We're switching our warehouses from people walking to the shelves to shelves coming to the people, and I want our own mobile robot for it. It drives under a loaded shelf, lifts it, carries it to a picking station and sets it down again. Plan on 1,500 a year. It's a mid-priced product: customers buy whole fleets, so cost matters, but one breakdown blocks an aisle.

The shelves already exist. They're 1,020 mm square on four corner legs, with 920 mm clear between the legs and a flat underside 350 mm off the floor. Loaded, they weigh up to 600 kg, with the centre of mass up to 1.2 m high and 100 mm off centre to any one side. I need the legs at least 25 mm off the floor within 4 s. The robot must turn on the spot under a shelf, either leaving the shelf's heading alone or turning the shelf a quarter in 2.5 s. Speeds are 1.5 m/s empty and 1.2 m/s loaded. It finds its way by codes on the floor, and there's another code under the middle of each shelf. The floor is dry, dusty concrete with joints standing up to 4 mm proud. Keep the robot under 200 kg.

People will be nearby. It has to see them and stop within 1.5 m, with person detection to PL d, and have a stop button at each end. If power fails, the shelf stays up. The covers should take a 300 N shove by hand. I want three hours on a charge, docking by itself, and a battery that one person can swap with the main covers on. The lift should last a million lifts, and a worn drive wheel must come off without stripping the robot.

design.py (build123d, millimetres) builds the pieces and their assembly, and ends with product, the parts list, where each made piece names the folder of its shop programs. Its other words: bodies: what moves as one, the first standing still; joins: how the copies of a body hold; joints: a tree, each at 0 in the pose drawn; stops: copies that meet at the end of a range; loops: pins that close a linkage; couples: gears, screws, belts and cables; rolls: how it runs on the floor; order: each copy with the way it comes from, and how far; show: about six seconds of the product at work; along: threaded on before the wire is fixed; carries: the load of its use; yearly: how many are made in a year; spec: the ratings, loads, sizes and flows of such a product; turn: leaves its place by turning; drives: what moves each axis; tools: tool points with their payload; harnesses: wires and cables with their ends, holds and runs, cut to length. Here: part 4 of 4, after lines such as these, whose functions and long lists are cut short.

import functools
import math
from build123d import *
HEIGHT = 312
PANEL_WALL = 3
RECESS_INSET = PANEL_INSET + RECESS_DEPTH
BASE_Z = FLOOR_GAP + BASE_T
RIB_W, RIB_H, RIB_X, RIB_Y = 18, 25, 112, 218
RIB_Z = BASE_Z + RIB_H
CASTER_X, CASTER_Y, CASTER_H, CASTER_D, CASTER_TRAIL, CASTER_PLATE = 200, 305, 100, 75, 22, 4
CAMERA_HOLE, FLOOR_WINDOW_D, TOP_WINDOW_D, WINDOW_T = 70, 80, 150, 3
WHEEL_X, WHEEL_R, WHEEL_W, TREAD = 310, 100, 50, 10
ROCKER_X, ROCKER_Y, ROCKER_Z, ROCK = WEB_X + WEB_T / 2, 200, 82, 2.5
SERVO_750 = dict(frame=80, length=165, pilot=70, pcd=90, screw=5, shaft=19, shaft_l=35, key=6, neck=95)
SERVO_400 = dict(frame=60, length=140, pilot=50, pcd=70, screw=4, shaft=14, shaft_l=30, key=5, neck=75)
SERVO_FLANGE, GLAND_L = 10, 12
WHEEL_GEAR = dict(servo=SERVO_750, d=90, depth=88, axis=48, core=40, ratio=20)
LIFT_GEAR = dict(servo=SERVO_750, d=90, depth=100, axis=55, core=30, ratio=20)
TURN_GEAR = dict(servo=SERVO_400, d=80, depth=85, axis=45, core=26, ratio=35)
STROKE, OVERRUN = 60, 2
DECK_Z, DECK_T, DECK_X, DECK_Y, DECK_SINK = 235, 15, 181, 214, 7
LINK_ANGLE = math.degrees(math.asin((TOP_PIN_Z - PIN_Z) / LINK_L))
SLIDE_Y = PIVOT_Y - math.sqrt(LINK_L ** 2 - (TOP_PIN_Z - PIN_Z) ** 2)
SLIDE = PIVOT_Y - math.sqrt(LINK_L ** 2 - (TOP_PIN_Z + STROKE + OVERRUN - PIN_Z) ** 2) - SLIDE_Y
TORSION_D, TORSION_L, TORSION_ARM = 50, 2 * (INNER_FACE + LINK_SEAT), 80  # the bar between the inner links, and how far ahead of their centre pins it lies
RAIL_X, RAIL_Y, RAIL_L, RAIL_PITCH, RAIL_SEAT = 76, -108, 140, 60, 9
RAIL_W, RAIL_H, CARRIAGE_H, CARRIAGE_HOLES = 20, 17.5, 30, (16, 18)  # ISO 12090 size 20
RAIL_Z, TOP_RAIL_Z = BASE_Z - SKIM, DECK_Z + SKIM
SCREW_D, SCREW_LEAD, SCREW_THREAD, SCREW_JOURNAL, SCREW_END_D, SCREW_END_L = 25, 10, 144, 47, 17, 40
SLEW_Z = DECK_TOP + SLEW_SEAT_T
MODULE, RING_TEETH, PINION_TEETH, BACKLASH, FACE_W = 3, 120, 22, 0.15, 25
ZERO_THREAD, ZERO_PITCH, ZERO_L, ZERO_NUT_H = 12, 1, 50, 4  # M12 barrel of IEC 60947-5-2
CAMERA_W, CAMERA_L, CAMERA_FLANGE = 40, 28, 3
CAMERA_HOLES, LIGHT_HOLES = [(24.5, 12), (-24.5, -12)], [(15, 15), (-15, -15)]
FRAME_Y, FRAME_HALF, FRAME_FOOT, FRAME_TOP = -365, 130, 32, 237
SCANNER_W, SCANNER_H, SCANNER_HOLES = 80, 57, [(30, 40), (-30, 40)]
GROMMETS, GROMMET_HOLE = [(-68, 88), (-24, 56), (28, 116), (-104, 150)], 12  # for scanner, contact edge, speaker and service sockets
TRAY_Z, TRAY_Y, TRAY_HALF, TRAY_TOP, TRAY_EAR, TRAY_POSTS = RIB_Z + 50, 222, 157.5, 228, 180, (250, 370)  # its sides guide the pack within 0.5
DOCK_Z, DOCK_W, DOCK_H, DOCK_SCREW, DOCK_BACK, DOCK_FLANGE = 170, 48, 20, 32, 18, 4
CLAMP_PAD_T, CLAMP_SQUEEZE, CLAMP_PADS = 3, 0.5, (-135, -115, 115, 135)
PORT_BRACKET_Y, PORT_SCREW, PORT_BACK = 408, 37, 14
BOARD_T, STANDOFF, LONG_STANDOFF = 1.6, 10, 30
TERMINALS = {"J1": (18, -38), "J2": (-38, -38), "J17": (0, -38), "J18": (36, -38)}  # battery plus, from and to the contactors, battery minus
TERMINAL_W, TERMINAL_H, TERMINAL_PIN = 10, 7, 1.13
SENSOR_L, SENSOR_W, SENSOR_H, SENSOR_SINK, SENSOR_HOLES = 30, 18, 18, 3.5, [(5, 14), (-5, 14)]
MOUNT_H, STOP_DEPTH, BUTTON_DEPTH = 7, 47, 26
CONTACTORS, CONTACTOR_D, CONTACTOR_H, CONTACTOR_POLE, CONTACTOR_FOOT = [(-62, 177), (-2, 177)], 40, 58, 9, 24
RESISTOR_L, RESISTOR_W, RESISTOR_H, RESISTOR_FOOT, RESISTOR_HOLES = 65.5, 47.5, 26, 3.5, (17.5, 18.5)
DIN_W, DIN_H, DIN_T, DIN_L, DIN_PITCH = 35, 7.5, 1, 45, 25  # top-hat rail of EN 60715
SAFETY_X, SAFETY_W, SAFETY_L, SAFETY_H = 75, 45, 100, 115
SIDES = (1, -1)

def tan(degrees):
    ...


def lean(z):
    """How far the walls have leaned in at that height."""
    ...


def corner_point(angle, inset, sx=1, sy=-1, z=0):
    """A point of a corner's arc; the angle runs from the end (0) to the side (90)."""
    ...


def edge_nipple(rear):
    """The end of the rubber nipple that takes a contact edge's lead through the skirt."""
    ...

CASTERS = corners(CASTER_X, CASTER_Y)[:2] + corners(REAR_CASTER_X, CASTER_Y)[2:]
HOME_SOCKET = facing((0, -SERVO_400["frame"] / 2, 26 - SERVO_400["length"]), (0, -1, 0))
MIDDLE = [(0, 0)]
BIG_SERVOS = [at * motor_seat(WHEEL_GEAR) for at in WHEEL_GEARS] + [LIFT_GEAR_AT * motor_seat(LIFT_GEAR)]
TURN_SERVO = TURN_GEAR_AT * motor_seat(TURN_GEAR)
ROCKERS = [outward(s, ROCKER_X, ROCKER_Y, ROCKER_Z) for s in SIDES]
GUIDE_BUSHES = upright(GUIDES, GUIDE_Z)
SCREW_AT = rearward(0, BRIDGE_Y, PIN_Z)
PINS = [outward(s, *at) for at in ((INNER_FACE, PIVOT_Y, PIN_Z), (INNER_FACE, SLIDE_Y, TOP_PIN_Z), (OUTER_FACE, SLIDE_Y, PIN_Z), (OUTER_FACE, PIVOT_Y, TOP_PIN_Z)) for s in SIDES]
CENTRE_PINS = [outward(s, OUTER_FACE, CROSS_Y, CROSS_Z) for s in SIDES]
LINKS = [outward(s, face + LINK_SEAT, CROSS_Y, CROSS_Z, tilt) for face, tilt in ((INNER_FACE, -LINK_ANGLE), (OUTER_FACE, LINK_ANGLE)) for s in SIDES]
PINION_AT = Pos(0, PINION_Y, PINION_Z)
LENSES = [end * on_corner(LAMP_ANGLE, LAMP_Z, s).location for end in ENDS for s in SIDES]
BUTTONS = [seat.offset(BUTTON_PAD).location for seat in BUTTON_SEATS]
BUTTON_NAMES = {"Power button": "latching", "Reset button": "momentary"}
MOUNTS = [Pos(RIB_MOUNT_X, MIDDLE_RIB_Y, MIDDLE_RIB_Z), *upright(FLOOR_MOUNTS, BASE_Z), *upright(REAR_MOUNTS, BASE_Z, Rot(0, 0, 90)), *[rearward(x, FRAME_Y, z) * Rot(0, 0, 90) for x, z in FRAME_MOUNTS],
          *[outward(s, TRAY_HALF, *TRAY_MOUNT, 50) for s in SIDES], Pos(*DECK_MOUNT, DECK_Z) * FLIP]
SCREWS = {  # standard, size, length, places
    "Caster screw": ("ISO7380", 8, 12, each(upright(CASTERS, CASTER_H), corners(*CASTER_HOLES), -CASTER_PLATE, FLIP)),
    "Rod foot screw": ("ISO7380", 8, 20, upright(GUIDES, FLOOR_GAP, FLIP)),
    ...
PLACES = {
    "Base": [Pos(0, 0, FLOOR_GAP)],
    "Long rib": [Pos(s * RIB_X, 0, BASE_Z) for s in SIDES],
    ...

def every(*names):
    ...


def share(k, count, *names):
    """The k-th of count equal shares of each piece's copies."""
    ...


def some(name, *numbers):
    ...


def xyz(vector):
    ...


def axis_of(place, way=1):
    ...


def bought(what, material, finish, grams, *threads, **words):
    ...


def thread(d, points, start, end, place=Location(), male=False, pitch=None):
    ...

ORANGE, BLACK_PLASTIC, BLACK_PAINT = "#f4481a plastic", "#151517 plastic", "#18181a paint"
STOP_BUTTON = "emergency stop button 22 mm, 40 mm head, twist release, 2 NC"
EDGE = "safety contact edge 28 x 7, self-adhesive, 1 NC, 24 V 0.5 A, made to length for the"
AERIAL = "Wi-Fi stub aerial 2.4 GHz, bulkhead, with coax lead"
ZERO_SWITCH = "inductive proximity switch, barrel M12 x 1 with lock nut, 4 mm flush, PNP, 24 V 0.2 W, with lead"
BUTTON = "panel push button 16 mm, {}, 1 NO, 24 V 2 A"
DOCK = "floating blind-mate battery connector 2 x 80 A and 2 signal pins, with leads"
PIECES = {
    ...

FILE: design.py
    "Board support": bought("nylon hexagon standoff M3 x 10, male and female", "PA6", "white plastic", 0.3, thread(3, MIDDLE, 0, -6, male=True), thread(3, MIDDLE, STANDOFF, STANDOFF - 7)),
    "Tray standoff": bought("hexagon standoff M5 x 50, male and female", "steel", "zinc steel", 33, thread(5, MIDDLE, 0, -10, male=True), thread(5, MIDDLE, TRAY_Z - RIB_Z, TRAY_Z - RIB_Z - 11)),
    "Battery": bought("lithium battery pack 48 V 36 Ah, steel case, with protection (BMS), thermistors, CAN and 60 A fuse", "steel", "#2b4f86 paint", 14000),
    "Battery dock": bought(DOCK, "PA6", "grey plastic", 80),
    "Dock sleeve": bought(DOCK, "steel", "zinc steel", 1.3),
    "Clamp pad": {"bought": f"FOOT 10x{CLAMP_PAD_T}"},
    "Charge port": bought("docking charge socket 60 V, 2 x 30 A and 2 CAN pins, with leads", "PA6", BLACK_PLASTIC, 90),
    "Contactor": bought("sealed DC contactor 100 A with mirror contact, 24 V 3 W coil, with leads", "PA6", "black plastic", 190, thread(5, [(s * CONTACTOR_POLE, 0) for s in SIDES], CONTACTOR_H, CONTACTOR_H - 9)),
    "Board terminal": bought("solder-in screw terminal M5, 85 A, tinned brass", "brass", "bright steel", 5, thread(5, MIDDLE, TERMINAL_H, 0)),
    "Brake resistor": bought("aluminium-clad braking resistor 2.2 ohm, 2500 J in 5 s, with thermostat that opens at 100 C, and leads", "aluminium", "aluminium", 120),
    "DIN rail": bought(f"top-hat rail EN 60715 35 x 7.5, {DIN_L} long", "steel", "zinc steel", 14),
    "Safety controller": bought("safety controller for DIN rail, PL e, 14 safe inputs, 2 encoder inputs, 6 safe outputs of 2 A, 2 test and 2 signal outputs, safe scanner link, 24 V 6 W", "PA6", "yellow plastic", 380),
    "Service socket": bought("D-sub 9 panel socket, with leads", "steel", "bright steel", 7),
    "Top window": bought(f"anti-reflection glass disc {TOP_WINDOW_D} x {WINDOW_T}, toughened", "glass", "clear", 133),
    "Floor window": bought(f"anti-reflection glass disc {FLOOR_WINDOW_D} x {WINDOW_T}, toughened", "glass", "clear", 38),
    "Camera": bought("global-shutter code-reading camera with lens, RS-485, 24 V 2 W, with lead", "aluminium", "black paint", 90, thread(3, LIGHT_HOLES, CAMERA_L, CAMERA_L - 8)),
    "Scanner": bought("safety laser scanner, PL d, protective field 3 m, 16 field sets chosen over a safe link, two OSSD outputs and RS-485, 24 V 5 W", "PC", "#101012 plastic", 800, thread(4, SCANNER_HOLES, 0, 8, Plane.XZ.location)),
    "Speaker": bought("enclosed speaker 52 mm, 8 ohm 2 W, with leads", "ABS", "black plastic", 45),
    "Aerial": bought(AERIAL, "ABS", "black plastic", 9, thread(6.35, MIDDLE, 0, -10, male=True, pitch=0.7)),
    "Aerial nut": bought(AERIAL, "brass", "brass", 0.4, thread(6.35, MIDDLE, 0, -2, pitch=0.7)),
    "Grommet": bought("rubber grommet, bore 7, hole 12, panel 3", "rubber", "black rubber", 1),
    "Proximity switch": bought("inductive proximity switch, block 18 x 30, 5 mm, PNP, 24 V 0.2 W, with lead", "PBT", "yellow plastic", 25),
    "Zero switch": bought(ZERO_SWITCH, "brass", "bright steel", 28, thread(ZERO_THREAD, MIDDLE, -ZERO_L, 0, male=True, pitch=ZERO_PITCH)),
    "Zero switch nut": bought(ZERO_SWITCH, "brass", "bright steel", 4, thread(ZERO_THREAD, MIDDLE, -ZERO_NUT_H, 0, pitch=ZERO_PITCH)),
    "Tie mount": bought("cable tie saddle, self-adhesive, with a hole for M3", "PA6", "white plastic", 1.5),
    "Front edge": bought(f"{EDGE} front", "rubber", "black rubber", 180),
    "Rear edge": bought(f"{EDGE} rear", "rubber", "black rubber", 180),
    "Stop body": bought(STOP_BUTTON, "PA6", "black plastic", 14, thread(22, MIDDLE, -13, -0.5, male=True, pitch=1.5)),
    "Stop head": bought(STOP_BUTTON, "PA6", "red plastic", 14),
    "Stop nut": bought(STOP_BUTTON, "PA6", "grey plastic", 4, thread(22, MIDDLE, -6, 0, pitch=1.5)),
    "Stop contacts": bought(STOP_BUTTON, "PA6", "grey plastic", 28),
    **{name: bought(BUTTON.format(action), "stainless steel", "stainless steel", 14, thread(16, MIDDLE, -14, 0, male=True, pitch=1)) for name, action in BUTTON_NAMES.items()},
    **{f"{name} nut": bought(BUTTON.format(action), "stainless steel", "stainless steel", 3, thread(16, MIDDLE, -3, 0, pitch=1)) for name, action in BUTTON_NAMES.items()},
    **{name: {"bought": f"{standard} {'' if standard == 'TAPPING' else 'M'}{d}x{length}", "finish": "blackened steel"} for name, (standard, d, length, _) in SCREWS.items()},
}

X, Y, Z = [1, 0, 0], [0, 1, 0], [0, 0, 1]
HANDS = list(enumerate(("left", "right")))
CASTER_NAMES = ["front left", "front right", "rear left", "rear right"]
LINK_NAMES = ["left inner link", "right inner link", "left outer link", "right outer link"]
LINK_FITTINGS = [[*some("Link bush", 2 * k + 1, 2 * k + 2), middle] for k, middle in enumerate(every("Centre pin") + some("Link bush", 9, 10))]

BODIES = {
    "chassis": ["Base-1"],
    **{f"{hand} carrier": share(k, 2, "Carrier web", "Carrier boss", "Carrier seat", "Carrier bush", "Wheel reducer", "Wheel reducer screw") + share(k, 3, "Servo 750", "Servo 750 screw")
       + share(2 + k, 4, "Caster plate", "Caster screw") for k, hand in HANDS},
    **{f"{hand} wheel": share(k, 2, "Wheel reducer output", "Wheel hub", "Tyre", "Wheel screw") for k, hand in HANDS},
    **{f"{hand} rotor": share(k, 3, "Servo 750 shaft") + share(k, 2, "Wheel reducer input") for k, hand in HANDS},
    **{f"{name} fork": share(k, 4, "Caster fork") for k, name in enumerate(CASTER_NAMES)},
    **{f"{CASTER_NAMES[k // 2]} roller {k % 2 + 1}": [copy] for k, copy in enumerate(every("Caster wheel"))},
    "crossbar": every("Crossbar", "Ball nut", "Nut screw", "Crossbar screw", "Target screw") + some("Carriage", 1, 2) + some("Pivot pin", 5, 6) + some("Circlip", 5, 6),
    "tie bar": every("Tie bar", "Tie bar screw") + some("Carriage", 3, 4) + some("Pivot pin", 3, 4) + some("Circlip", 3, 4),
    "lift screw": every("Ball screw", "Thrust inner ring", "Lock nut", "Screw key", "Lift reducer output"),
    "lift rotor": ["Servo 750 shaft-3", "Lift reducer input-1"],
    # the torsion bar turns both inner links together, each on its own foot pin; it is listed with the left one
    **{name: share(k, 4, "Scissor link") + LINK_FITTINGS[k] + (some("Circlip", k + 9) if k < 2 else []) + ([] if k else every("Torsion bar", "Torsion bar screw")) for k, name in enumerate(LINK_NAMES)},
    "deck": every("Lift deck", "Guide housing", "Guide bush", "Guide bush screw", "Guide housing screw", "Bearing seat", "Top window", "Slewing inner ring", "Inner ring screw", "Turn reducer", "Turn reducer screw", "Servo 400", "Servo 400 screw")
    + every("Deck rail screw", "Pivot block", "Pinion guard", "Guard screw", "Zero switch", "Zero switch nut") + share(1, 2, "Rail", "Block screw")
    + some("Dowel", 7, 8) + some("Pivot pin", 7, 8) + some("Circlip", 7, 8) + ["Tie mount-17", "Mount screw-15"],
    "plate": every("Ring gear", "Slewing outer ring", "Outer ring screw", "Plate", "Plate screw", "Pad", "Pad sleeve", "Pad screw"),
    "pinion": every("Turn reducer output", "Pinion", "Pinion key", "Pinion washer", "Pinion screw"),
    "turn rotor": every("Servo 400 shaft", "Turn reducer input"),
}


def hinge(body, on, at, axis, name=None):
    return {"name": name or body, "type": "hinge", "on": on, "moves": body, "at": xyz(at), "axis": axis}


def slide(name, body, on, at, axis, low, high):
    return {"name": name, "type": "slide", "on": on, "moves": body, "at": xyz(at), "axis": axis, "range": [low, high]}


JOINTS = [
    *[{**hinge(f"{hand} carrier", "chassis", ROCKERS[k].position, X, f"{hand} suspension"), "range": [-ROCK, ROCK], "holds_by": "load"} for k, hand in HANDS],  # the floor sets its angle
    *[hinge(f"{hand} wheel", f"{hand} carrier", (SIDES[k] * WHEEL_X, 0, WHEEL_R), X) for k, hand in HANDS],
    slide("lift", "deck", "chassis", GUIDE_BUSHES[0].position, Z, 0, STROKE + OVERRUN),  # the controller ends the stroke short of the stop
    hinge("plate", "deck", (0, 0, SLEW_Z), Z, "turn"),
    slide("crossbar", "crossbar", "chassis", (RAIL_X, SLIDE_Y, RAIL_Z + CARRIAGE_H), Y, 0, round(SLIDE, 2)),
    slide("tie bar", "tie bar", "deck", (RAIL_X, SLIDE_Y, TOP_RAIL_Z - CARRIAGE_H), Y, 0, round(SLIDE, 2)),
    *[hinge(f"{hand} inner link", "chassis", PINS[k].position, X) for k, hand in HANDS],
    *[hinge(f"{hand} outer link", "deck", PINS[6 + k].position, X) for k, hand in HANDS],
    hinge("lift screw", "chassis", SCREW_AT.position, Y),
    hinge("pinion", "deck", PINION_AT.position, Z),
    *[hinge(f"{name} rotor", on, at.position, axis_of(at)) for name, on, at in zip(("left", "right", "lift", "turn"), ("left carrier", "right carrier", "chassis", "deck"), [*BIG_SERVOS, TURN_SERVO])],
    *[hinge(f"{name} fork", on, (*at, CASTER_H), Z) for name, on, at in zip(CASTER_NAMES, ("chassis", "chassis", "left carrier", "right carrier"), CASTERS)],
    *[hinge(f"{CASTER_NAMES[k // 2]} roller {k % 2 + 1}", f"{CASTER_NAMES[k // 2]} fork", at.position, X) for k, at in enumerate(PLACES["Caster wheel"])],
]

LOOPS = [{"between": between, "at": xyz(at.position), "axis": X} for k, hand in HANDS for between, at in (
    ([f"{hand} inner link", "tie bar"], PINS[2 + k]), ([f"{hand} outer link", "crossbar"], PINS[4 + k]), ([f"{hand} inner link", f"{hand} outer link"], CENTRE_PINS[k]))]

COUPLES = [
    *[{"follows": f"{hand} rotor", "drive": f"{hand} wheel", "ratio": SIDES[k] * WHEEL_GEAR["ratio"], "between": share(k, 2, "Wheel reducer input", "Wheel reducer output"), "unit": True} for k, hand in HANDS],
    {"follows": "lift screw", "drive": "crossbar", "ratio": -360 / SCREW_LEAD, "between": every("Ball screw", "Ball nut"), "unit": True},
    {"follows": "lift rotor", "drive": "lift screw", "ratio": LIFT_GEAR["ratio"], "between": every("Lift reducer input", "Lift reducer output"), "unit": True},
    {"follows": "pinion", "drive": "turn", "ratio": -RING_TEETH / PINION_TEETH, "between": every("Pinion", "Ring gear")},
    {"follows": "turn rotor", "drive": "pinion", "ratio": TURN_GEAR["ratio"], "between": every("Turn reducer input", "Turn reducer output"), "unit": True},
]

# Ratings: the servo's rated torque through the gearing, at 90% a stage (97% for the open gears); the drivers limit the peak to twice that.
# The lift's servo could push the screw with 24 kN; its driver limits that to 20 kN, of 13.4 kN needed, to spare the mechanism at a stall.
# The lift's force is that of the lowered scissors; it grows to 1.8 times as much at the top
WHEEL_TORQUE = round(2.4 * WHEEL_GEAR["ratio"] * 0.9)
SCREW_THRUST = min(2400 * LIFT_GEAR["ratio"] * 0.9 * 2 * math.pi / SCREW_LEAD * 0.9, 20000)
LIFT_FORCE = round(SCREW_THRUST * tan(LINK_ANGLE) * 0.9, -2)
TURN_TORQUE = round(1.27 * TURN_GEAR["ratio"] * 0.9 * RING_TEETH / PINION_TEETH * 0.97)
DRIVES = [
    *[{"joint": f"{hand} wheel", "by": share(k, 3, "Servo 750", "Servo 750 shaft"), "rated": WHEEL_TORQUE, "peak": 2 * WHEEL_TORQUE, "speed": 860, "brake": True} for k, hand in HANDS],
    {"joint": "lift", "by": share(2, 3, "Servo 750", "Servo 750 shaft"), "rated": LIFT_FORCE, "peak": LIFT_FORCE, "speed": 20, "brake": True},
    {"joint": "turn", "by": every("Servo 400", "Servo 400 shaft"), "rated": TURN_TORQUE, "peak": 2 * TURN_TORQUE, "speed": 90, "brake": True},
]

BELOW, FRONT = [0, 0, -1], [0, -1, 0]


def put(names, way=Z, travel=320, **words):
    return {"put": names, "from": way, "travel": travel, **words}


def one_by_one(names, way=Z, travel=320):
    """A step for each piece, with all its copies."""
    return [put(every(name), way, travel) for name in names]


def group(name, first, *steps):
    return {"group": name, "steps": [{"put": first}, *steps]}


def servo_steps(k):
    way = axis_of(BIG_SERVOS[k], -1)
    return [put(share(k, 3, "Servo 750", "Servo 750 shaft"), way), put(share(k, 3, "Servo 750 screw"), way)]


def drive_steps(k, hand):
    """The wheel goes on last, and comes off the same way when its tyre is worn."""
    out, inward, own = [SIDES[k], 0, 0], [-SIDES[k], 0, 0], functools.partial(share, k, 2)
    return [group(f"{hand} drive", own("Carrier web"), put(own("Carrier boss", "Carrier seat"), inward), *[put([bush], way) for bush, way in zip(own("Carrier bush"), (out, inward))],
                  put(share(2 + k, 4, "Caster plate", "Caster fork", "Caster wheel"), BELOW), put(share(2 + k, 4, "Caster screw"), BELOW),
                  put(own("Wheel reducer", "Wheel reducer input", "Wheel reducer output"), inward), put(own("Wheel reducer screw"), out), *servo_steps(k)),
            put([f"@{hand} drive"]), put(own("Carrier axle"), out),
            group(f"{hand} wheel", own("Wheel hub"), {"put": own("Tyre"), "in_place": "poured"}),  # it comes from the mould on its hub
            {"put": [f"@{hand} wheel"], "path": [[8 * out[0], 0, 0], [0, 0, 45], [14 * out[0], 0, 0], [0, 0, 300]]}, put(own("Wheel screw"), out)]


def rail_steps(k, way):
    """The carriage is pushed along to uncover the screws; only its end cap leaves the rail."""
    front, middle, rear = every("Rail screw", "Deck rail screw")[3 * k:3 * k + 3]
    return [put(share(k, 4, "Rail", "Carriage"), way), put([rear], way), *[put([screw], way, aside={f"Carriage-{k + 1}": [0, shift, 0]}) for screw, shift in ((front, 12), (middle, -19))]]


def guide_steps(k):
    own = functools.partial(share, k, 4)
    return [group(f"guide {k + 1}", own("Guide housing"), put(own("Guide bush"), BELOW), put(own("Guide bush screw"), BELOW)), put([f"@guide {k + 1}"])]


def pin_steps(*numbers):
    return [put(some("Pivot pin", n), axis_of(PINS[n - 1]), 100) for n in numbers]


def link_steps(k):
    """A link with its bushes comes down beside the deck and slides onto its pins; the first brings the torsion bar."""
    out, inward = axis_of(LINKS[k]), axis_of(LINKS[k], -1)
    *bushes, middle = LINK_FITTINGS[k]
    clips = some("Circlip", k + 1, k + 3) if k < 2 else some("Circlip", k + 3, k + 5, k + 7)
    bar = [] if k else [put(every("Torsion bar"), inward), put(share(0, 2, "Torsion bar screw"), out)]
    way_in = [[out[0] * (TORSION_L + 68, 58, 42, 42)[k], 0, 0], [0, 0, 300]]
    return [group(LINK_NAMES[k], share(k, 4, "Scissor link"), put(bushes, inward), put([middle], out if k < 2 else inward), *bar),
            {"put": ["@" + LINK_NAMES[k]], "path": way_in}, {"put": clips, "path": way_in}]


def panel_steps(k, end):
    out, inward, own = (FRONT, Y)[k], (Y, FRONT)[k], functools.partial(share, k, 2)
    steps = [put(own("Tag"), out), put(own("Panel bracket"), inward), put(own("Panel screw"), inward)]
    for n, lens in enumerate(own("Left lens", "Right lens"), 2 * k):
        steps += [put([lens], axis_of(LENSES[n])), put(share(n, 4, "Lamp board"), axis_of(LENSES[n], -1)), put(share(n, 4, "Lamp screw"), axis_of(LENSES[n], -1))]
    for name, at in zip(BUTTON_NAMES, [] if k else BUTTONS):
        steps += [put(every(name), axis_of(at)), put(every(f"{name} nut"), axis_of(at, -1))]
    steps += [put(own("Stop body", "Stop head"), out), put(own("Stop nut"), inward), put(own("Stop contacts"), inward)]
    return [group(f"{end.lower()} end", [f"{end} panel-1"], *steps), put([f"@{end.lower()} end"]), put(own("Bracket screw"))]


ORDER = [
    {"put": ["Base-1"]},
    *one_by_one(["Post socket", "Caster seat", "Caster lid", "Long rib", "Cross rib", "Middle rib", "Pivot rib", "Inner lug", "Outer lug"]),
    put(["Front skirt-1"], FRONT, 500), put(["Rear skirt-1"], Y, 500), put(["Front edge-1"], FRONT), put(["Rear edge-1"], Y),
    *[put(share(k, 4, "Caster plate", "Caster fork", "Caster wheel"), BELOW) for k in range(2)], put(share(0, 2, "Caster screw"), BELOW),
    # electrics on the floor
    group("port bracket", ["Port bracket-1"], put(every("Port nut"), Y)), put(["@port bracket"]),
    put(every("Tie mount")[:10] + some("Proximity switch", 1, 2) + every("Contactor", "Board support", "Brake resistor", "DIN rail", "Floor window")
        + share(0, 3, "Board standoff") + every("Long standoff")[:4]),
    put(every("Mount screw")[:10] + some("Switch screw", 1, 2, 3, 4) + some("Frame screw", 5, 6) + every("Contactor screw", "Resistor screw", "DIN rail screw", "Busbar")),
    put(["Safety controller-1"]),
    group("power board", ["Power board-1"], put(every("Board terminal"))), put(["@power board"]), put(["Control board-1", *every("Dowel")[:6]]),
    put(share(0, 2, "Board screw") + every("Support screw", "Busbar screw", "Terminal screw")),
    # lower half of the lift
    *rail_steps(0, Z), *rail_steps(1, Z),
    group("crossbar", ["Crossbar-1"], *pin_steps(5, 6), put(every("Target screw"), BELOW), put(every("Ball screw", "Ball nut"), FRONT), put(every("Nut screw"), FRONT)),
    group("thrust bridge", ["Thrust bridge-1"], *[put(share(k, 2, "Thrust inner ring", "Thrust outer ring"), Y) for k in (0, 1)], *one_by_one(["Bearing cover", "Cover screw"], Y)),
    group("lift drive", ["@thrust bridge"], put(["@crossbar"], Y), put(["Lock nut-1"], FRONT), put(["Screw key-1"], [-1, 0, 0]),
          put(every("Lift reducer", "Lift reducer input", "Lift reducer output"), FRONT), put(every("Lift reducer screw"), Y), *servo_steps(2)),
    # the crossbar is screwed down last, with the nut next to the bearings: it has 0.25 of float each way, so the screw sets it sideways
    put(every("Bridge spacer")), put(["@lift drive"]), *one_by_one(["Bridge screw", "Crossbar screw"]),
    *[group(f"block {n}", [block], *pin_steps(pin)) for n, (block, pin) in enumerate(zip(every("Foot block", "Pivot block"), (1, 2, 7, 8)), 1)],
    put(["@block 1"]), put(["@block 2"]), put(share(0, 2, "Block screw")),
    put(every("Guide post")), put(every("Rod foot screw"), BELOW),
    group("cameras", ["Camera bridge-1"], *[put(names, way) for k, way in enumerate((Z, BELOW)) for names in (
        share(k, 2, "Camera"), share(k, 2, "Camera screw"), share(4 + k, 6, "Board standoff"), share(k, 2, "Light board"), share(6 + k, 8, "Board screw"))]),
    put(["@cameras"]), put(every("Camera bridge screw")),
    group("front frame", ["Front frame-1"], put(every("Scanner", "Speaker", "Aerial", "Grommet") + some("Long standoff", 5, 6), FRONT),
          *one_by_one(["Speaker screw", "Service plate", "Service screw", "Service socket", "Jack post"], FRONT),
          put(every("Scanner screw", "Aerial nut") + share(1, 3, "Board standoff") + every("Tie mount")[10:14], Y), put(["Front board-1", *every("Mount screw")[10:14]], Y), put(share(2, 4, "Board screw"), Y)),
    put(["@front frame"]), put(some("Frame screw", 1, 2, 3, 4)),
    # deck and turntable
    group("slewing ring", ["Ring gear-1"], put(every("Slewing inner ring", "Slewing outer ring"), BELOW), put(every("Outer ring screw"), BELOW)),
    group("tie bar", ["Tie bar-1"], *pin_steps(3, 4)),
    group("deck", ["Lift deck-1"], put(["Bearing seat-1"]),
          put(every("Turn reducer", "Turn reducer input", "Turn reducer output"), BELOW), put(every("Turn reducer screw")),
          put(every("Servo 400", "Servo 400 shaft"), axis_of(TURN_SERVO, -1)), put(every("Servo 400 screw"), axis_of(TURN_SERVO, -1)),
          put(["Pinion key-1"], X), put(["@slewing ring"]), put(every("Inner ring screw") + some("Dowel", 7, 8), BELOW), *one_by_one(["Pinion", "Pinion washer", "Pinion screw", "Pinion guard", "Guard screw"]),
          *rail_steps(2, BELOW), *rail_steps(3, BELOW), put(["@tie bar"], BELOW), put(every("Tie bar screw"), BELOW),
          put(["@block 3"], BELOW), put(["@block 4"], BELOW), put(share(1, 2, "Block screw"), BELOW),
          put(["Zero switch-1", "Tie mount-17"], BELOW), put(["Zero switch nut-1", "Mount screw-15"], BELOW)),
    *[step for k in range(4) for step in guide_steps(k)],
    put(["@deck"]), *one_by_one(["Stop washer", "Stop screw"]),
    *[step for k in range(4) for step in link_steps(k)],
    # the torsion bar's right end is screwed tight with the deck level on its lower stops
    put(share(1, 2, "Torsion bar screw"), axis_of(LINKS[1])),
    # the scissors now fix the deck, and each bush has centred its housing on its post
    put(every("Guide housing screw")), put(["Top window-1"]),
    # drive units
    *[step for k, hand in HANDS for step in drive_steps(k, hand)],
    # ends, battery and covers
    *panel_steps(0, "Front"), *panel_steps(1, "Rear"),
    {"put": ["Charge port-1"], "path": [[0, -60, 0], [0, 0, 300]]}, {"put": every("Port screw"), "path": [[0, -60, 0], [0, 0, 300]]},
    put(every("Hood post", "Tray standoff")), put(every("Post foot screw"), BELOW),
    group("tray", ["Battery tray-1"], put(every("Dock nut"), Y), *one_by_one(["Clamp nut", "Battery dock", "Dock sleeve", "Dock screw"], FRONT),
          *[put(some("Tie mount", n), axis_of(MOUNTS[n - 1])) for n in (15, 16)]),
    {"put": ["@tray"], "path": [[0, 0, 4], [0, DECK_Y + DOCK_BACK - TRAY_Y + 1, 0], [0, 0, 300]]}, *one_by_one(["Battery runner", "Runner sleeve", "Tray screw"]),
    put(["Battery-1"], Y), group("clamp", ["Battery clamp-1"], put(every("Clamp pad"), FRONT)), put(["@clamp"], Y), put(every("Clamp screw"), Y),
    *one_by_one(["Hood", "Hood washer", "Hood screw", "Plate", "Plate screw", "Pad", "Pad sleeve", "Pad screw"]),
    group("door", ["Battery door-1"], put(every("Magnet"), FRONT)), put(["@door"], Y),
]

JOINS = [
    # MIG stitch welds
    *[[copy, "Base-1", "weld"] for copy in every("Post socket", "Caster seat", "Long rib", "Cross rib", "Pivot rib", "Middle rib", "Inner lug", "Outer lug", "Front skirt", "Rear skirt")],
    *[[a, b, "weld"] for a, b in zip(every("Caster lid", "Carrier boss", "Carrier seat", "Pivot rib") + some("Middle rib", 1, 1), every("Caster seat", "Carrier web", "Carrier web", "Long rib", "Long rib"))],
    *[[a, b, "weld"] for a, b in zip(every("Inner lug", "Outer lug") + some("Cross rib", 1, 2, 3, 3), 2 * every("Pivot rib") + 2 * every("Long rib"))],
    *[[a, b, "overmould"] for a, b in zip(every("Tyre"), every("Wheel hub"))],
    *[[a, b, "press"] for a, b in zip(every("Pivot pin"), every("Foot block") + some("Tie bar", 1, 1) + some("Crossbar", 1, 1) + every("Pivot block"))],
    *[[a, b, "press"] for a, b in zip(every("Dowel"), 3 * every("Long rib") + some("Lift deck", 1, 1))],
    *[[nut, "Battery tray-1", "press"] for nut in every("Dock nut", "Clamp nut")],
    *[[nut, "Port bracket-1", "press"] for nut in every("Port nut")],
    *[[mount, "Battery tray-1", "glue"] for mount in some("Tie mount", 15, 16)],
    *[[copy, link, "press"] for link, fittings in zip(every("Scissor link"), LINK_FITTINGS) for copy in fittings],
    *[[bush, f"Carrier boss-{k // 2 + 1}", "press"] for k, bush in enumerate(every("Carrier bush"))],
    *[[copy, "Power board-1", "solder"] for copy in every("Board terminal")],
    *[[copy, "Battery clamp-1", "glue"] for copy in every("Clamp pad")],
    ["Top window-1", "Bearing seat-1", "glue"], ["Floor window-1", "Base-1", "glue"], ["Safety controller-1", "DIN rail-1", "snap"],
    *[[copy, f"{end} panel-1", "glue"] for k, end in enumerate(("Front", "Rear")) for copy in share(k, 2, "Left lens", "Right lens", "Tag")],
    *[[f"{end} edge-1", f"{end} skirt-1", "glue"] for end in ("Front", "Rear")],
    *[[copy, other, how] for copy in every("Magnet") for other, how in (("Battery door-1", "glue"), ("Battery tray-1", "magnet"))],
]


# Pins of the plugs, from pin 1. The stop buttons' two channels, A and B, and the edges' loop are numbered on from contact to contact.
BUS_PINS = ["+24V", "GND", "CANH", "CANL"]
MOTOR_PINS = [*BUS_PINS, "LIFT_BRAKE", "SS1"]
ENCODERS = [[f"{hand.upper()}_{track}" for track in "AB"] for _, hand in HANDS]
WHEEL_PINS = [[*BUS_PINS, "WHEEL_BRAKE", "SS1", *tracks] for tracks in ENCODERS]
LINK_PINS = [*MOTOR_PINS, "STOP_A1", "STOP_B1", "EDGE_1", "ON"]
SAFETY_INPUTS = ["STOP_A2", "STOP_B2", "EDGE_2", "OSSD_A", "OSSD_B", "CLEAR"]
FIELD_LINK = ["FIELD_H", "FIELD_L"]
FRONT_LINK = [*LINK_PINS, *SAFETY_INPUTS, *FIELD_LINK]
POWER_LINK = [*LINK_PINS, "CHARGE", "LAMPS", "SENSE", "DOCKED"]
SAFETY_IN = [*SAFETY_INPUTS, "ENABLE", "READY", "LOW", "HIGH", *FIELD_LINK]
SAFETY_OUT = ["+24S", "GND", "WHEEL_BRAKE", "LIFT_BRAKE", "SS1", "COIL_A", "COIL_B", "PRECHARGE", "MIRROR_2", "TEST_A", "TEST_B", "DUMP_OK", *ENCODERS[0], *ENCODERS[1]]
THERMOSTAT_PINS = ["DUMP_OFF", "DUMP_OK"]
CONTACTOR_PINS = ["COIL_A", "GND", "TEST_B", "MIRROR_1", "COIL_B", "GND", "MIRROR_1", "MIRROR_2"]
SCANNER_PINS = ["+24V", "GND", "SCAN_A", "SCAN_B", "OSSD_A", "OSSD_B", *FIELD_LINK]
SERVICE_PINS = ["GND", "CANH", "CANL", "GND", "SCAN_A", "SCAN_B"]

FRONT_STOP, REAR_STOP = ["STOP_A1", "STOP_B1", "STOP_A2", "STOP_B2"], ["TEST_A", "TEST_B", "STOP_A1", "STOP_B1"]
PIN_COLOURS = ["red", "black", "white", "blue", "yellow", "green", "grey", "pink"]
LINK_COLOURS = ["yellow", "orange", "violet", "grey", "green", "brown", "blue", "pink", "white", "yellow", "orange", "violet"]


def socket(board_name, ref, **words):
    return {"board": board_name if "-" in board_name else f"{board_name} board-1", "ref": ref, **words}


def place_of(copy):
    name, number = copy.rsplit("-", 1)
    return PLACES[name][int(number) - 1]


def way_on(copy, way):
    return xyz((place_of(copy) * Pos(*way)).position - place_of(copy).position)


def end_on(copy, at, out, by="lead", row=None, **words):
    """A wire's end, in its piece's own coordinates."""
    return {"on": copy, "by": by, "at": xyz((place_of(copy) * Pos(*at)).position), "out": way_on(copy, out), **({"row": way_on(copy, row)} if row else {}), **words}


def tie(number, bundle, **words):
    mount = f"Tie mount-{number}"
    return {"tie": mount, "at": xyz((place_of(mount) * Pos(0, 0, MOUNT_H + bundle / 2)).position), "along": way_on(mount, Y), **words}


def tape(copy, at, along):
    return {"by": "tape", "on": copy, "at": at, "along": along}


def panel_tape(side, z, bundle):
    return tape("Rear panel-1", xyz(corner_point(24, lean(z) + RECESS_INSET + PANEL_WALL + bundle / 2, side, 1, z)), Z)


def fork(at, along):
    return {"at": at, "along": along}


def cable(kind, d, start, end, nets, first=1, colours=PIN_COLOURS, amps=0.2, shift=0):
    """Its cores take the pins from first on; at the far end, so many further as shift says."""
    return {"kind": kind, "d": d, "from": start, "to": end, "cores": [[net, str(pin), str(pin + shift), colour, amps] for pin, (net, colour) in enumerate(zip(nets, colours), first)]}


def can_pair(start, end, first=1, shift=0, nets=BUS_PINS[2:]):
    return cable("2x0.14 twisted cable", 3, start, end, nets, first, PIN_COLOURS[2:], 0.05, shift)


def field_pair(start, end, pins):
    return can_pair(start, end, pins.index(FIELD_LINK[0]) + 1, nets=FIELD_LINK)


def serial_lead(start, end, name):
    return cable("4x0.14 twisted cable", 3.8, start, end, ["+24V", "GND", f"{name}_A", f"{name}_B"])


def switch_lead(start, end, name):
    return cable("3x0.14 cable", 3.2, start, end, ["+24V", "GND", name], colours=["brown", "blue", "black"], amps=0.02)


def wires(start, end, nets, size, colours, amps, first=1):
    return [[net, f"{start}.{pin}", f"{end}.{pin}", f"{size} {colour}", amps] for pin, (net, colour) in enumerate(zip(nets, colours), first)]


def power_pair(start, end, net, size, amps):
    return wires(start, end, ["GND", net], f"{size} silicone", ["black", "red"], amps)


def lamp_pair(start, end, net="LAMP"):
    return wires(start, end, ["+24V", net], "AWG24", ["red", "blue"], 0.04)


def link_wires(pins, amps):
    return wires("a", "b", pins[:2], "AWG22", PIN_COLOURS, amps) + wires("a", "b", pins[4:5], "AWG22", LINK_COLOURS, 0.8, 5) + wires("a", "b", pins[5:], "AWG24", LINK_COLOURS[1:], 0.05, 6)


def safety_lead(name, side, plug, nets, amps, *way, **words):
    """From the terminals at one end of the safety controller to a board."""
    end = end_on("Safety controller-1", (0, side * SAFETY_L / 2, SAFETY_H / 2), (0, side, 0), "ferrule", Z, pitch=3.81)
    return {"name": name, "after": "Terminal screw-1", "ends": {"unit": end, "plug": plug}, "runs": [["unit", *way, "plug"]],
            "wires": wires("plug", "unit", nets[:4], "AWG22", PIN_COLOURS, amps) + wires("plug", "unit", nets[4:], "AWG24", LINK_COLOURS, 0.15, 5), **words}


def terminal(ref):
    return end_on(f"Board terminal-{list(TERMINALS).index(ref) + 1}", (0, 0, TERMINAL_H), FRONT, "ring M5", Z)


def braid(*via):
    return {"via": list(via), "cover": "braid"}


def servo_lead(name, after, motor, servo, power, bus, net, amps, holds, way, tails, pins=MOTOR_PINS, d=4.8):
    """A servo's own lead: two power wires and a screened cable with its logic supply, the bus, the brake's supply, the safe stop and, from a wheel, the encoder's tracks."""
    return {"name": name, "after": after, "ends": {"motor": end_on(motor, (0, 0, -servo["length"] - GLAND_L), BELOW), "power": power, "bus": bus}, "holds": holds,
            "runs": [braid("motor", *way), [way[-1], tails[0], "power"], [way[-1], tails[1], "bus"]], "wires": power_pair("power", "motor", net, "AWG14" if net == "FRONT" else "AWG12", amps),
            "cables": [cable(f"{len(pins)}x0.14 screened robot cable", d, "bus", "motor", pins, amps=0.65, shift=2)]}


def stop_ends(k):
    return {name: end_on(f"Stop contacts-{k}", (0, s * 19, 8 - STOP_DEPTH), (0, s, 0), "ferrule", X, pitch=10) for name, s in (("top", 1), ("bottom", -1))}


def stop_wires(nets):
    return [[net, f"stop.{pin}", to, f"AWG22 {colour}", 0.15] for pin, (net, to, colour) in enumerate(zip(nets, ("top.1", "top.2", "bottom.1", "bottom.2"), LINK_COLOURS), 1)]


def edge_lead(end, plug, nets, after, *way, **holds):
    return {"name": f"{end} edge lead", "after": after, "ends": {"edge": end_on(f"{end} edge-1", edge_nipple(end == "Rear"), Y), "plug": plug}, "holds": holds, "runs": [["edge", *way, "plug"]],
            "wires": [[net, f"plug.{pin}", f"edge.{k}", "AWG24 brown", 0.15] for k, (net, pin) in enumerate(zip(nets, (1, 3)), 1)]}


# Rails
#   BAT 48 V, 50 A, 90 A for seconds: battery, behind its own 60 A fuse, through the 80 A dock and AWG8 to the power board's screw terminals.
#   MOTORS 48 V, 48 A: BAT through both 100 A contactors; fused again as LEFT and RIGHT at 30 A, and as FRONT at 25 A.
#     A relay charges it through 56 ohm before the contactors close. Over 57 V a chopper switches the braking resistor across it, 1.5 kW, behind a 15 A fuse.
#   PORT 54.6 V, 24 A: charge port, through a 30 A fuse and a DC relay to BAT. A second relay joins the port's CAN pins to the bus only while it charges.
#   +24V, 1.6 A of 3 A: logic of servos and boards, sensors, lamps and charge relays. +24S, 2.2 A of 3 A: safety controller, contactor coils and brakes.
#     Each has its converter on the power board, which runs while the power button holds ON to ground.
#   +3V3, 1 A: one converter each on control and front board.
# Each servo has its driver and encoder built in; it takes power, 24 V for its logic, CAN, its brake's supply and SS1 by its own lead, and a wheel's lead returns its encoder's tracks:
#   wheels (19 A, 38 A for seconds) from the power board; lift (19 A) and turn (10 A), which never run together, from the front board by the front feed.
# Lift end switches, cameras, lights and aerials: control board, by the signal trunk and their leads. Zero switch of the plate: home input of the turn servo.
# Scanner, service sockets, speaker, buttons and front lamps: front board. Rear lamps and charge relays: switches on the power board, worked over the board link.
# Stop circuit: the safety controller does all of this, whatever the processors do.
#   11 inputs: stop buttons (two channels), contact edges, two OSSDs, Reset, ENABLE, mirror contacts, LOW, HIGH and DUMP_OK; and both wheels' encoders.
#   5 outputs: SS1, two contactor coils, WHEEL_BRAKE, and LIFT_BRAKE for lift and plate.
#   Scanner and stop buttons stop in category 1: SS1 falls, and the drivers brake by motor at 0.8 m/s2 laden, then take their torque off.
#     Brakes and contactors drop at standstill, or at once if a wheel leaves the ramp; lift and plate get 0.9 s at most. From 1.2 m/s that is 0.9 m, and 0.2 m of delay.
#     An edge or a fault drops all five outputs at once. Only then do the brakes slip; each is tried against its motor at every docking.
#   Fields: speed and lift switches choose the scanner's field over FIELD_H and FIELD_L. It reaches the stopping distance and 0.2 m more, 1.3 m at most.
#     It is 840 wide, which passes between a shelf's legs, only while LOW is on and HIGH off; else 1200 wide, from ahead of the carried shelf's legs.
#     While the wheels stand or turn against each other it ends 600 from the turning axis, inside the legs, which pass at 650.
#   It reverses only to dock, at 0.025 m/s, and is stopped over 0.03 m/s: with 0.1 s of delay it stands within 3.4 mm, of the rear edge's 3.5.
#   DUMP_OK comes from the chopper's drain through the resistor's thermostat. If it is low for 0.2 s (a shorted chopper, 270 J; a hot resistor; a blown fuse),
#     the contactors open, and they close only if it rises during the precharge.
#   A button or edge stays latched until Reset is pressed. While Reset is held with a stop button down, WHEEL_BRAKE alone is fed, so that the robot can be pushed away.
#     LIFT_BRAKE is fed only while the contactors are closed, and the driver opens its brake only once its motor holds the load: a raised shelf stays up.
HARNESSES = [
    *[{"name": name, "after": "Terminal screw-1", "ends": {"board": terminal(ref), "pole": end_on(f"Contactor-{k}", (s * CONTACTOR_POLE, 0, CONTACTOR_H), Y, "ring M5", Z)},
       "runs": [["board", length, "pole"]], "wires": [[net, "board.1", "pole.1", f"AWG8 silicone {colour}", 48]]}
      for name, ref, k, s, net, colour, length in (("Contactor feed", "J17", 2, 1, "BAT", "red", 86), ("Contactor return", "J2", 1, -1, "MOTORS", "orange", 94))],
    {"name": "Contactor coils", "after": "Terminal screw-1", "ends": {"plug": socket("Power", "J12"), **{f"coil{k}": end_on(f"Contactor-{k}", (0, CONTACTOR_D / 2, 34), Y) for k in (1, 2)}},
     "runs": [["plug", 75, [-48, 222, 70], "coil1"], ["plug", 65, [-14, 222, 70], "coil2"]],
     "wires": [[net, f"plug.{k + 1}", f"coil{k // 4 + 1}.{k % 4 + 1}", f"AWG24 {PIN_COLOURS[k % 4]}", 0.13] for k, net in enumerate(CONTACTOR_PINS)]},
    {"name": "Board link", "after": "Terminal screw-1", "ends": {"a": socket("Power", "J11"), "b": socket("Control", "J1")},
     "holds": {"tape": tape("Contactor-1", [CONTACTORS[0][0] - CONTACTOR_D / 2 - 4, CONTACTORS[0][1], 82], [0, 0.8, -0.6])},
     "runs": [braid("a", 90, [-86, 222, 80], "tape", 47, "b")], "wires": link_wires(POWER_LINK, 2), "cables": [can_pair("a", "b", 3)]},
    safety_lead("Safety outputs", 1, socket("Power", "J19"), SAFETY_OUT, 2.2, 97, [75, 208, 98]),
    safety_lead("Safety inputs", -1, socket("Control", "J11"), SAFETY_IN[:-2], 0.05, 105, [56, 54, 116], cables=[field_pair("plug", "unit", SAFETY_IN)]),
    {"name": "Resistor lead", "after": "Terminal screw-1",
     "ends": {"resistor": end_on("Brake resistor-1", (RESISTOR_L / 2, 0, RESISTOR_H / 2), X), "plug": socket("Power", "J20"), "sense": socket("Power", "J21")},
     "holds": {"tape": tape("Pivot rib-2", [-176, RIB_Y, RIB_Z + 3], [0.6, 0.8, 0]), "fork": fork([-102, 236, 78], [0.8, 0.6, 0])},
     "runs": [["resistor", 75, "tape", 85, "fork"], ["fork", 38, "plug"], ["fork", 70, [-98, 262, 80], "sense"]],
     "wires": wires("plug", "resistor", ["DUMP", "DUMP_FEED"], "AWG16 silicone", ["blue", "orange"], 3)
     + [[net, f"sense.{pin}", f"resistor.{pin + 2}", "AWG24 silicone white", 0.01] for pin, net in enumerate(THERMOSTAT_PINS, 1)]},
    {"name": "Front feed", "after": "Terminal screw-1", "ends": {"a": socket("Power", "J8"), "b": socket("Front", "J1", after="Frame screw-1")},
     "holds": {f"t{k}": tie(k, 10) for k in range(1, 6)},
     "runs": [braid("a", 158, [58, 222, 74], "t1", 100, "t2", 90, "t3", 126, "t4", 132, "t5", 110, [55, -342, 70], "b")], "wires": power_pair("a", "b", "FRONT", "AWG12", 19)},
    {"name": "Signal trunk", "after": "Terminal screw-1",
     "ends": {"a": socket("Control", "J2"), "b": socket("Front", "J2", after="Frame screw-1"),
              **{f"radio{k}": socket("Control", ref, exit=[-0.5, -0.87, 0]) for k, ref in ((1, "J9"), (2, "J10"))},
              **{f"aerial{k}": end_on(f"Aerial-{k}", (0, 0, -10), BELOW, after="Frame screw-1") for k in (1, 2)},
              **{f"input{k}": socket("Control", f"J{k + 2}", keyed="colour of the housing") for k in (1, 2)},
              **{f"switch{k}": end_on(f"Proximity switch-{k}", (0, SENSOR_L - SENSOR_W / 2, SENSOR_H / 2), Y) for k in (1, 2)}},
     "holds": {"t6": tie(6, 9), "t7": tie(7, 9), "t8": tie(8, 11), "tape": tape("Front frame-1", [25, FRAME_Y + 1, 72], X),
               "rear": fork([-52, 34, 88], [0, 0.7, 0.7]), "middle": fork([-47, -54, 43], Y), "front": fork([-50, -330, 52], [0, -0.8, 0.6])},
     "runs": [braid("rear", 80, "t8", 30, "middle", 118, "t7", 122, "t6", 44, "front", 85, "b"), ["rear", 54, "a"], ["rear", 55, "input1"], ["rear", 48, "input2"],
              ["rear", 95, [-85, 64, 94], "radio1"], ["rear", 120, [-92, 74, 100], "radio2"], ["middle", 70, "switch1"], ["middle", 112, [-28, -72, 40], [4, -54, 40], "switch2"],
              ["front", 90, "tape", 115, [80, -358, 78], [94, -338, 80], "aerial1"], ["front", 90, [-85, -328, 78], "aerial2"]],
     "wires": link_wires(FRONT_LINK[:-2], 1.6),
     "cables": [can_pair("a", "b", 3), field_pair("a", "b", FRONT_LINK), switch_lead("input1", "switch1", "LOW"), switch_lead("input2", "switch2", "HIGH"), *[{"kind": "coax", "d": 1.37, "from": f"radio{k}", "to": f"aerial{k}"} for k in (1, 2)]]},
    *[{"name": f"{name} camera lead", "after": "Camera bridge screw-1", "ends": {"camera": end_on(f"Camera-{k}", (0, CAMERA_W / 2, CAMERA_L / 2), Y), "plug": socket("Control", f"J{k + 4}", keyed="length")},
       "runs": [["camera", length, "plug"]], "cables": [serial_lead("plug", "camera", name.upper())]} for k, name, length in ((1, "Up", 130), (2, "Down", 90))],
    *[{"name": f"{name} light lead", "after": "Camera bridge screw-1", "ends": {"light": socket(f"Light board-{k}", "J1"), "plug": socket("Control", f"J{k + 6}")},
       "runs": [{"via": ["light", length, "plug"], "cover": "twisted"}], "wires": lamp_pair("plug", "light", "LIGHT")} for k, name, length in ((1, "Up", 140), (2, "Down", 55))],
    {"name": "Scanner lead", "after": "Frame screw-1", "ends": {"scanner": end_on("Scanner-1", (-SCANNER_W / 2, -SCANNER_W / 2, 10), (-1, 0, 0)), "plug": socket("Front", "J12", fitted_in_place=True, keyed="length")},
     "runs": [["scanner", 150, [-74, -404, 114], [GROMMETS[0][0], FRAME_Y, GROMMETS[0][1]], "plug"]], "cables": [cable("8x0.14 twisted cable", 4.9, "plug", "scanner", SCANNER_PINS)]},
    {"name": "Service leads", "after": "Frame screw-1", "holds": {"fork": fork([-100, -384, 176], Z)},  # pins of CiA 303-1 and of Modbus
     "ends": {"plug": socket("Front", "J14", fitted_in_place=True), **{f"socket{k}": end_on(f"Service socket-{k}", (0, 0, -8), BELOW) for k in (1, 2)}},
     "runs": [{"via": [name, length, "fork"], "cover": "twisted"} for name, length in (("socket1", 70), ("socket2", 50))] + [{"via": ["fork", 120, [GROMMETS[3][0], FRAME_Y, GROMMETS[3][1]], [-92, -332, 152], "plug"], "cover": "twisted"}],
     "wires": [[net, f"plug.{k + 1}", f"socket{k // 3 + 1}.{pin}", f"AWG26 {PIN_COLOURS[1 + k % 3]}", 0.05] for k, (net, pin) in enumerate(zip(SERVICE_PINS, (3, 7, 2, 1, 5, 9)))]},
    {"name": "Speaker lead", "after": "Frame screw-1", "ends": {"speaker": end_on("Speaker-1", (0, 26, 14), Y), "plug": socket("Front", "J13", fitted_in_place=True, keyed="length")},
     "runs": [["speaker", 80, [18, -383, 128], [GROMMETS[2][0], FRAME_Y, GROMMETS[2][1]], "plug"]], "wires": wires("plug", "speaker", ["SPEAKER_P", "SPEAKER_N"], "AWG24", PIN_COLOURS, 0.4)},
    edge_lead("Front", socket("Front", "J11", fitted_in_place=True), ["EDGE_1", "EDGE_2"], "Frame screw-1",
              42, "tape", 148, [GROMMETS[1][0], FRAME_Y, GROMMETS[1][1]], [-24, -350, 85], tape=tape("Base-1", [-36, -417, BASE_Z + 1.5], Y)),
    edge_lead("Rear", socket("Power", "J14", fitted_in_place=True), ["TEST_A", "EDGE_1"], "Terminal screw-1", 89, [53, 412, 48], [46, 388, 64]),
    servo_lead("Lift servo lead", "Frame screw-1", "Servo 750-3", SERVO_750, socket("Front", "J3"), socket("Front", "J4"), "FRONT", 19,
               {"tie": tie(12, 9.6)}, (185, [258, -315, 230], "tie"), (54, 58)),
    servo_lead("Turn servo lead", "Stop screw-1", "Servo 400-1", SERVO_400, socket("Front", "J5"), socket("Front", "J6"), "FRONT", 10,
               {"tie": tie(11, 9.6)}, (230, [-272, -312, 203], [-225, -353, 216], "tie"), (54, 58)),
    {"name": "Zero switch lead", "after": "Stop screw-1", "holds": {"tie": tie(17, 3.2)},
     "ends": {"switch": end_on("Zero switch-1", (0, 0, -ZERO_L), BELOW), "plug": end_on("Servo 400-1", (HOME_SOCKET * Pos(0, 0, 6)).position, FRONT, "M8 3")},
     "runs": [["switch", 95, [-170, -22, 200], "tie", 140, [-196, -125, 205], "plug"]], "cables": [switch_lead("plug", "switch", "HOME")]},
    *[servo_lead(f"{hand.title()} wheel lead", "Port screw-1", f"Servo 750-{k + 1}", SERVO_750, socket("Power", f"J{2 * k + 4}"), socket("Power", f"J{2 * k + 5}"), hand.upper(), 19,
                 {"tie": tie(15 + k, 11, after="Tray screw-1"), "fork": fork([s * 100, 389, 94], [-s * 0.8, -0.6, 0])}, (145, "tie", 145, [s * 148, 398, 96], "fork"), (63, 79), WHEEL_PINS[k], 5.3) for (k, hand), s in zip(HANDS, SIDES)],
    {"name": "Front left lamp lead", "after": "Bracket screw-1", "ends": {"lamp": socket("Lamp board-1", "J1"), "plug": socket("Front", "J7")}, "holds": {"tie": tie(14, 2.8)},
     "runs": [{"via": ["lamp", 115, [212, -366, 172], "tie", 105, [95, -336, 170], "plug"], "cover": "twisted"}], "wires": lamp_pair("plug", "lamp")},
    {"name": "Front controls", "after": "Bracket screw-1",
     "ends": {"lamp": socket("Lamp board-2", "J1"), "plug": socket("Front", "J8"), "stop": socket("Front", "J9"), "buttons": socket("Front", "J10"), **stop_ends(1),
              **{f"button{k}": end_on(f"{name}-1", (0, 0, -BUTTON_DEPTH), BELOW, "solder", X, pitch=6) for k, name in enumerate(BUTTON_NAMES, 1)}},
     "holds": {"tie": tie(13, 6.2), "outer": fork([-190, -352, 180], X), "inner": fork([-112, -334, 177], [0.9, 0.44, 0])},
     "runs": [braid("outer", 32, "tie", 60, "inner"), ["inner", 50, "plug"], ["inner", 46, "stop"], ["inner", 60, "buttons"], ["outer", 90, [-228, -378, 174], "lamp"], ["outer", 42, "top"],
              ["outer", 85, [-202, -356, 135], "bottom"], ["outer", 110, [-228, -336, 176], [-250, -350, 152], "button1"], ["outer", 115, [-232, -332, 178], "button2"]],
     "wires": [*lamp_pair("plug", "lamp"), *stop_wires(FRONT_STOP),
               *[[net, f"buttons.{pin}", to, f"AWG24 {colour}", 0.01] for net, pin, to, colour in (("ON", 1, "button1.1", "green"), ("GND", 2, "button1.2", "black"), ("CLEAR", 4, "button2.1", "white"), ("+24V", 5, "button2.2", "red"))]]},
    {"name": "Rear right lamp lead", "after": "Port screw-1", "ends": {"lamp": socket("Lamp board-3", "J1"), "plug": socket("Power", "J16")}, "holds": {"tape": panel_tape(-1, 120, 2.8), "tie": tie(10, 2.8)},
     "runs": [{"via": ["lamp", 80, "tape", 150, [-215, 415, 48], "tie", 110, [-95, 392, 66], "plug"], "cover": "twisted"}], "wires": lamp_pair("plug", "lamp")},
    {"name": "Rear controls", "after": "Port screw-1", "ends": {"lamp": socket("Lamp board-4", "J1"), "plug": socket("Power", "J15"), "stop": socket("Power", "J13"), **stop_ends(2)},
     "holds": {"tie": tie(9, 5.2), "outer": fork([250, 380, 100], Z), "inner": fork([92, 390, 68], [-0.8, -0.6, 0])},
     "runs": [braid("outer", 140, [222, 402, 55], "tie", 75, "inner"), ["inner", 37, "plug"], ["inner", 55, "stop"], ["outer", 105, [250, 380, 165], "lamp"], ["outer", 115, [244, 368, 178], "top"], ["outer", 43, "bottom"]],
     "wires": [*lamp_pair("plug", "lamp"), *stop_wires(REAR_STOP)]},
    {"name": "Charge lead", "after": "Port screw-1", "ends": {"port": end_on("Charge port-1", (0, 0, -PORT_BACK), BELOW), "power": socket("Power", "J3", keyed="length"), "bus": socket("Power", "J10", keyed="length")},
     "runs": [["port", 66, "power"], ["port", 65, "bus"]], "wires": power_pair("power", "port", "PORT", "AWG12", 24), "cables": [can_pair("bus", "port", shift=2, nets=["PORT_H", "PORT_L"])]},
    {"name": "Battery lead", "after": "Port screw-1", "holds": {"fork": fork([28, 208, 86], [0, 0.8, -0.6])},
     "ends": {"port": end_on("Battery dock-1", (0, 0, DOCK_BACK), Z), "minus": terminal("J18"), "plus": terminal("J1"), "bus": socket("Power", "J9", keyed="length")},
     "runs": [braid("port", 130, [14, 168, 136], "fork"), ["fork", 64, "minus"], ["fork", 65, "plus"], ["fork", 59, "bus"]],
     "wires": [["GND", "minus.1", "port.1", "AWG8 silicone black", 50], ["BAT", "plus.1", "port.2", "AWG8 silicone red", 50]], "cables": [can_pair("bus", "port", shift=2)]},
]

product = {
    "name": "Shelf-lifting warehouse robot",
    "yearly": 1500,
    "pieces": PIECES,
    "bodies": BODIES,
    "joins": JOINS,
    "joints": JOINTS,
    "loops": LOOPS,
    "couples": COUPLES,
    "drives": DRIVES,
    "stops": [{"joint": "lift", "at": 0, "between": ["Guide bush-1", "Post socket-1"]}, {"joint": "lift", "at": STROKE + OVERRUN, "between": ["Guide bush-1", "Stop washer-1"]},
              *[{"joint": f"{hand} suspension", "at": s * ROCK, "between": [f"Carrier web-{k + 1}", "Base-1"]} for k, hand in HANDS for s in SIDES]],
    "rolls": {"along": FRONT, "wheels": [[f"{hand} wheel", f"Tyre-{k + 1}"] for k, hand in HANDS] + [[name, *held] for name, held in BODIES.items() if "roller" in name]},
    "tools": [{"on": "Plate-1", "at": [0, 0, HEIGHT], "payload_kg": 600}],
    "carries": [{"on": every("Pad"), "newtons": 5900}],
    "harnesses": HARNESSES,
    "order": ORDER,
    "show": [{"light": True, "seconds": 0.3}, {"move": {"roll": 500}, "seconds": 1}, {"move": {"lift": STROKE}, "seconds": 3}, {"move": {"turn": 90}, "seconds": 1.2},
             {"move": {"roll": 0, "turn": 0}, "seconds": 1.5}, {"move": {"lift": 0}, "seconds": 3}],
    "spec": {"size": [724, 920, 320], "grams": 170000, "volts": 48},
}
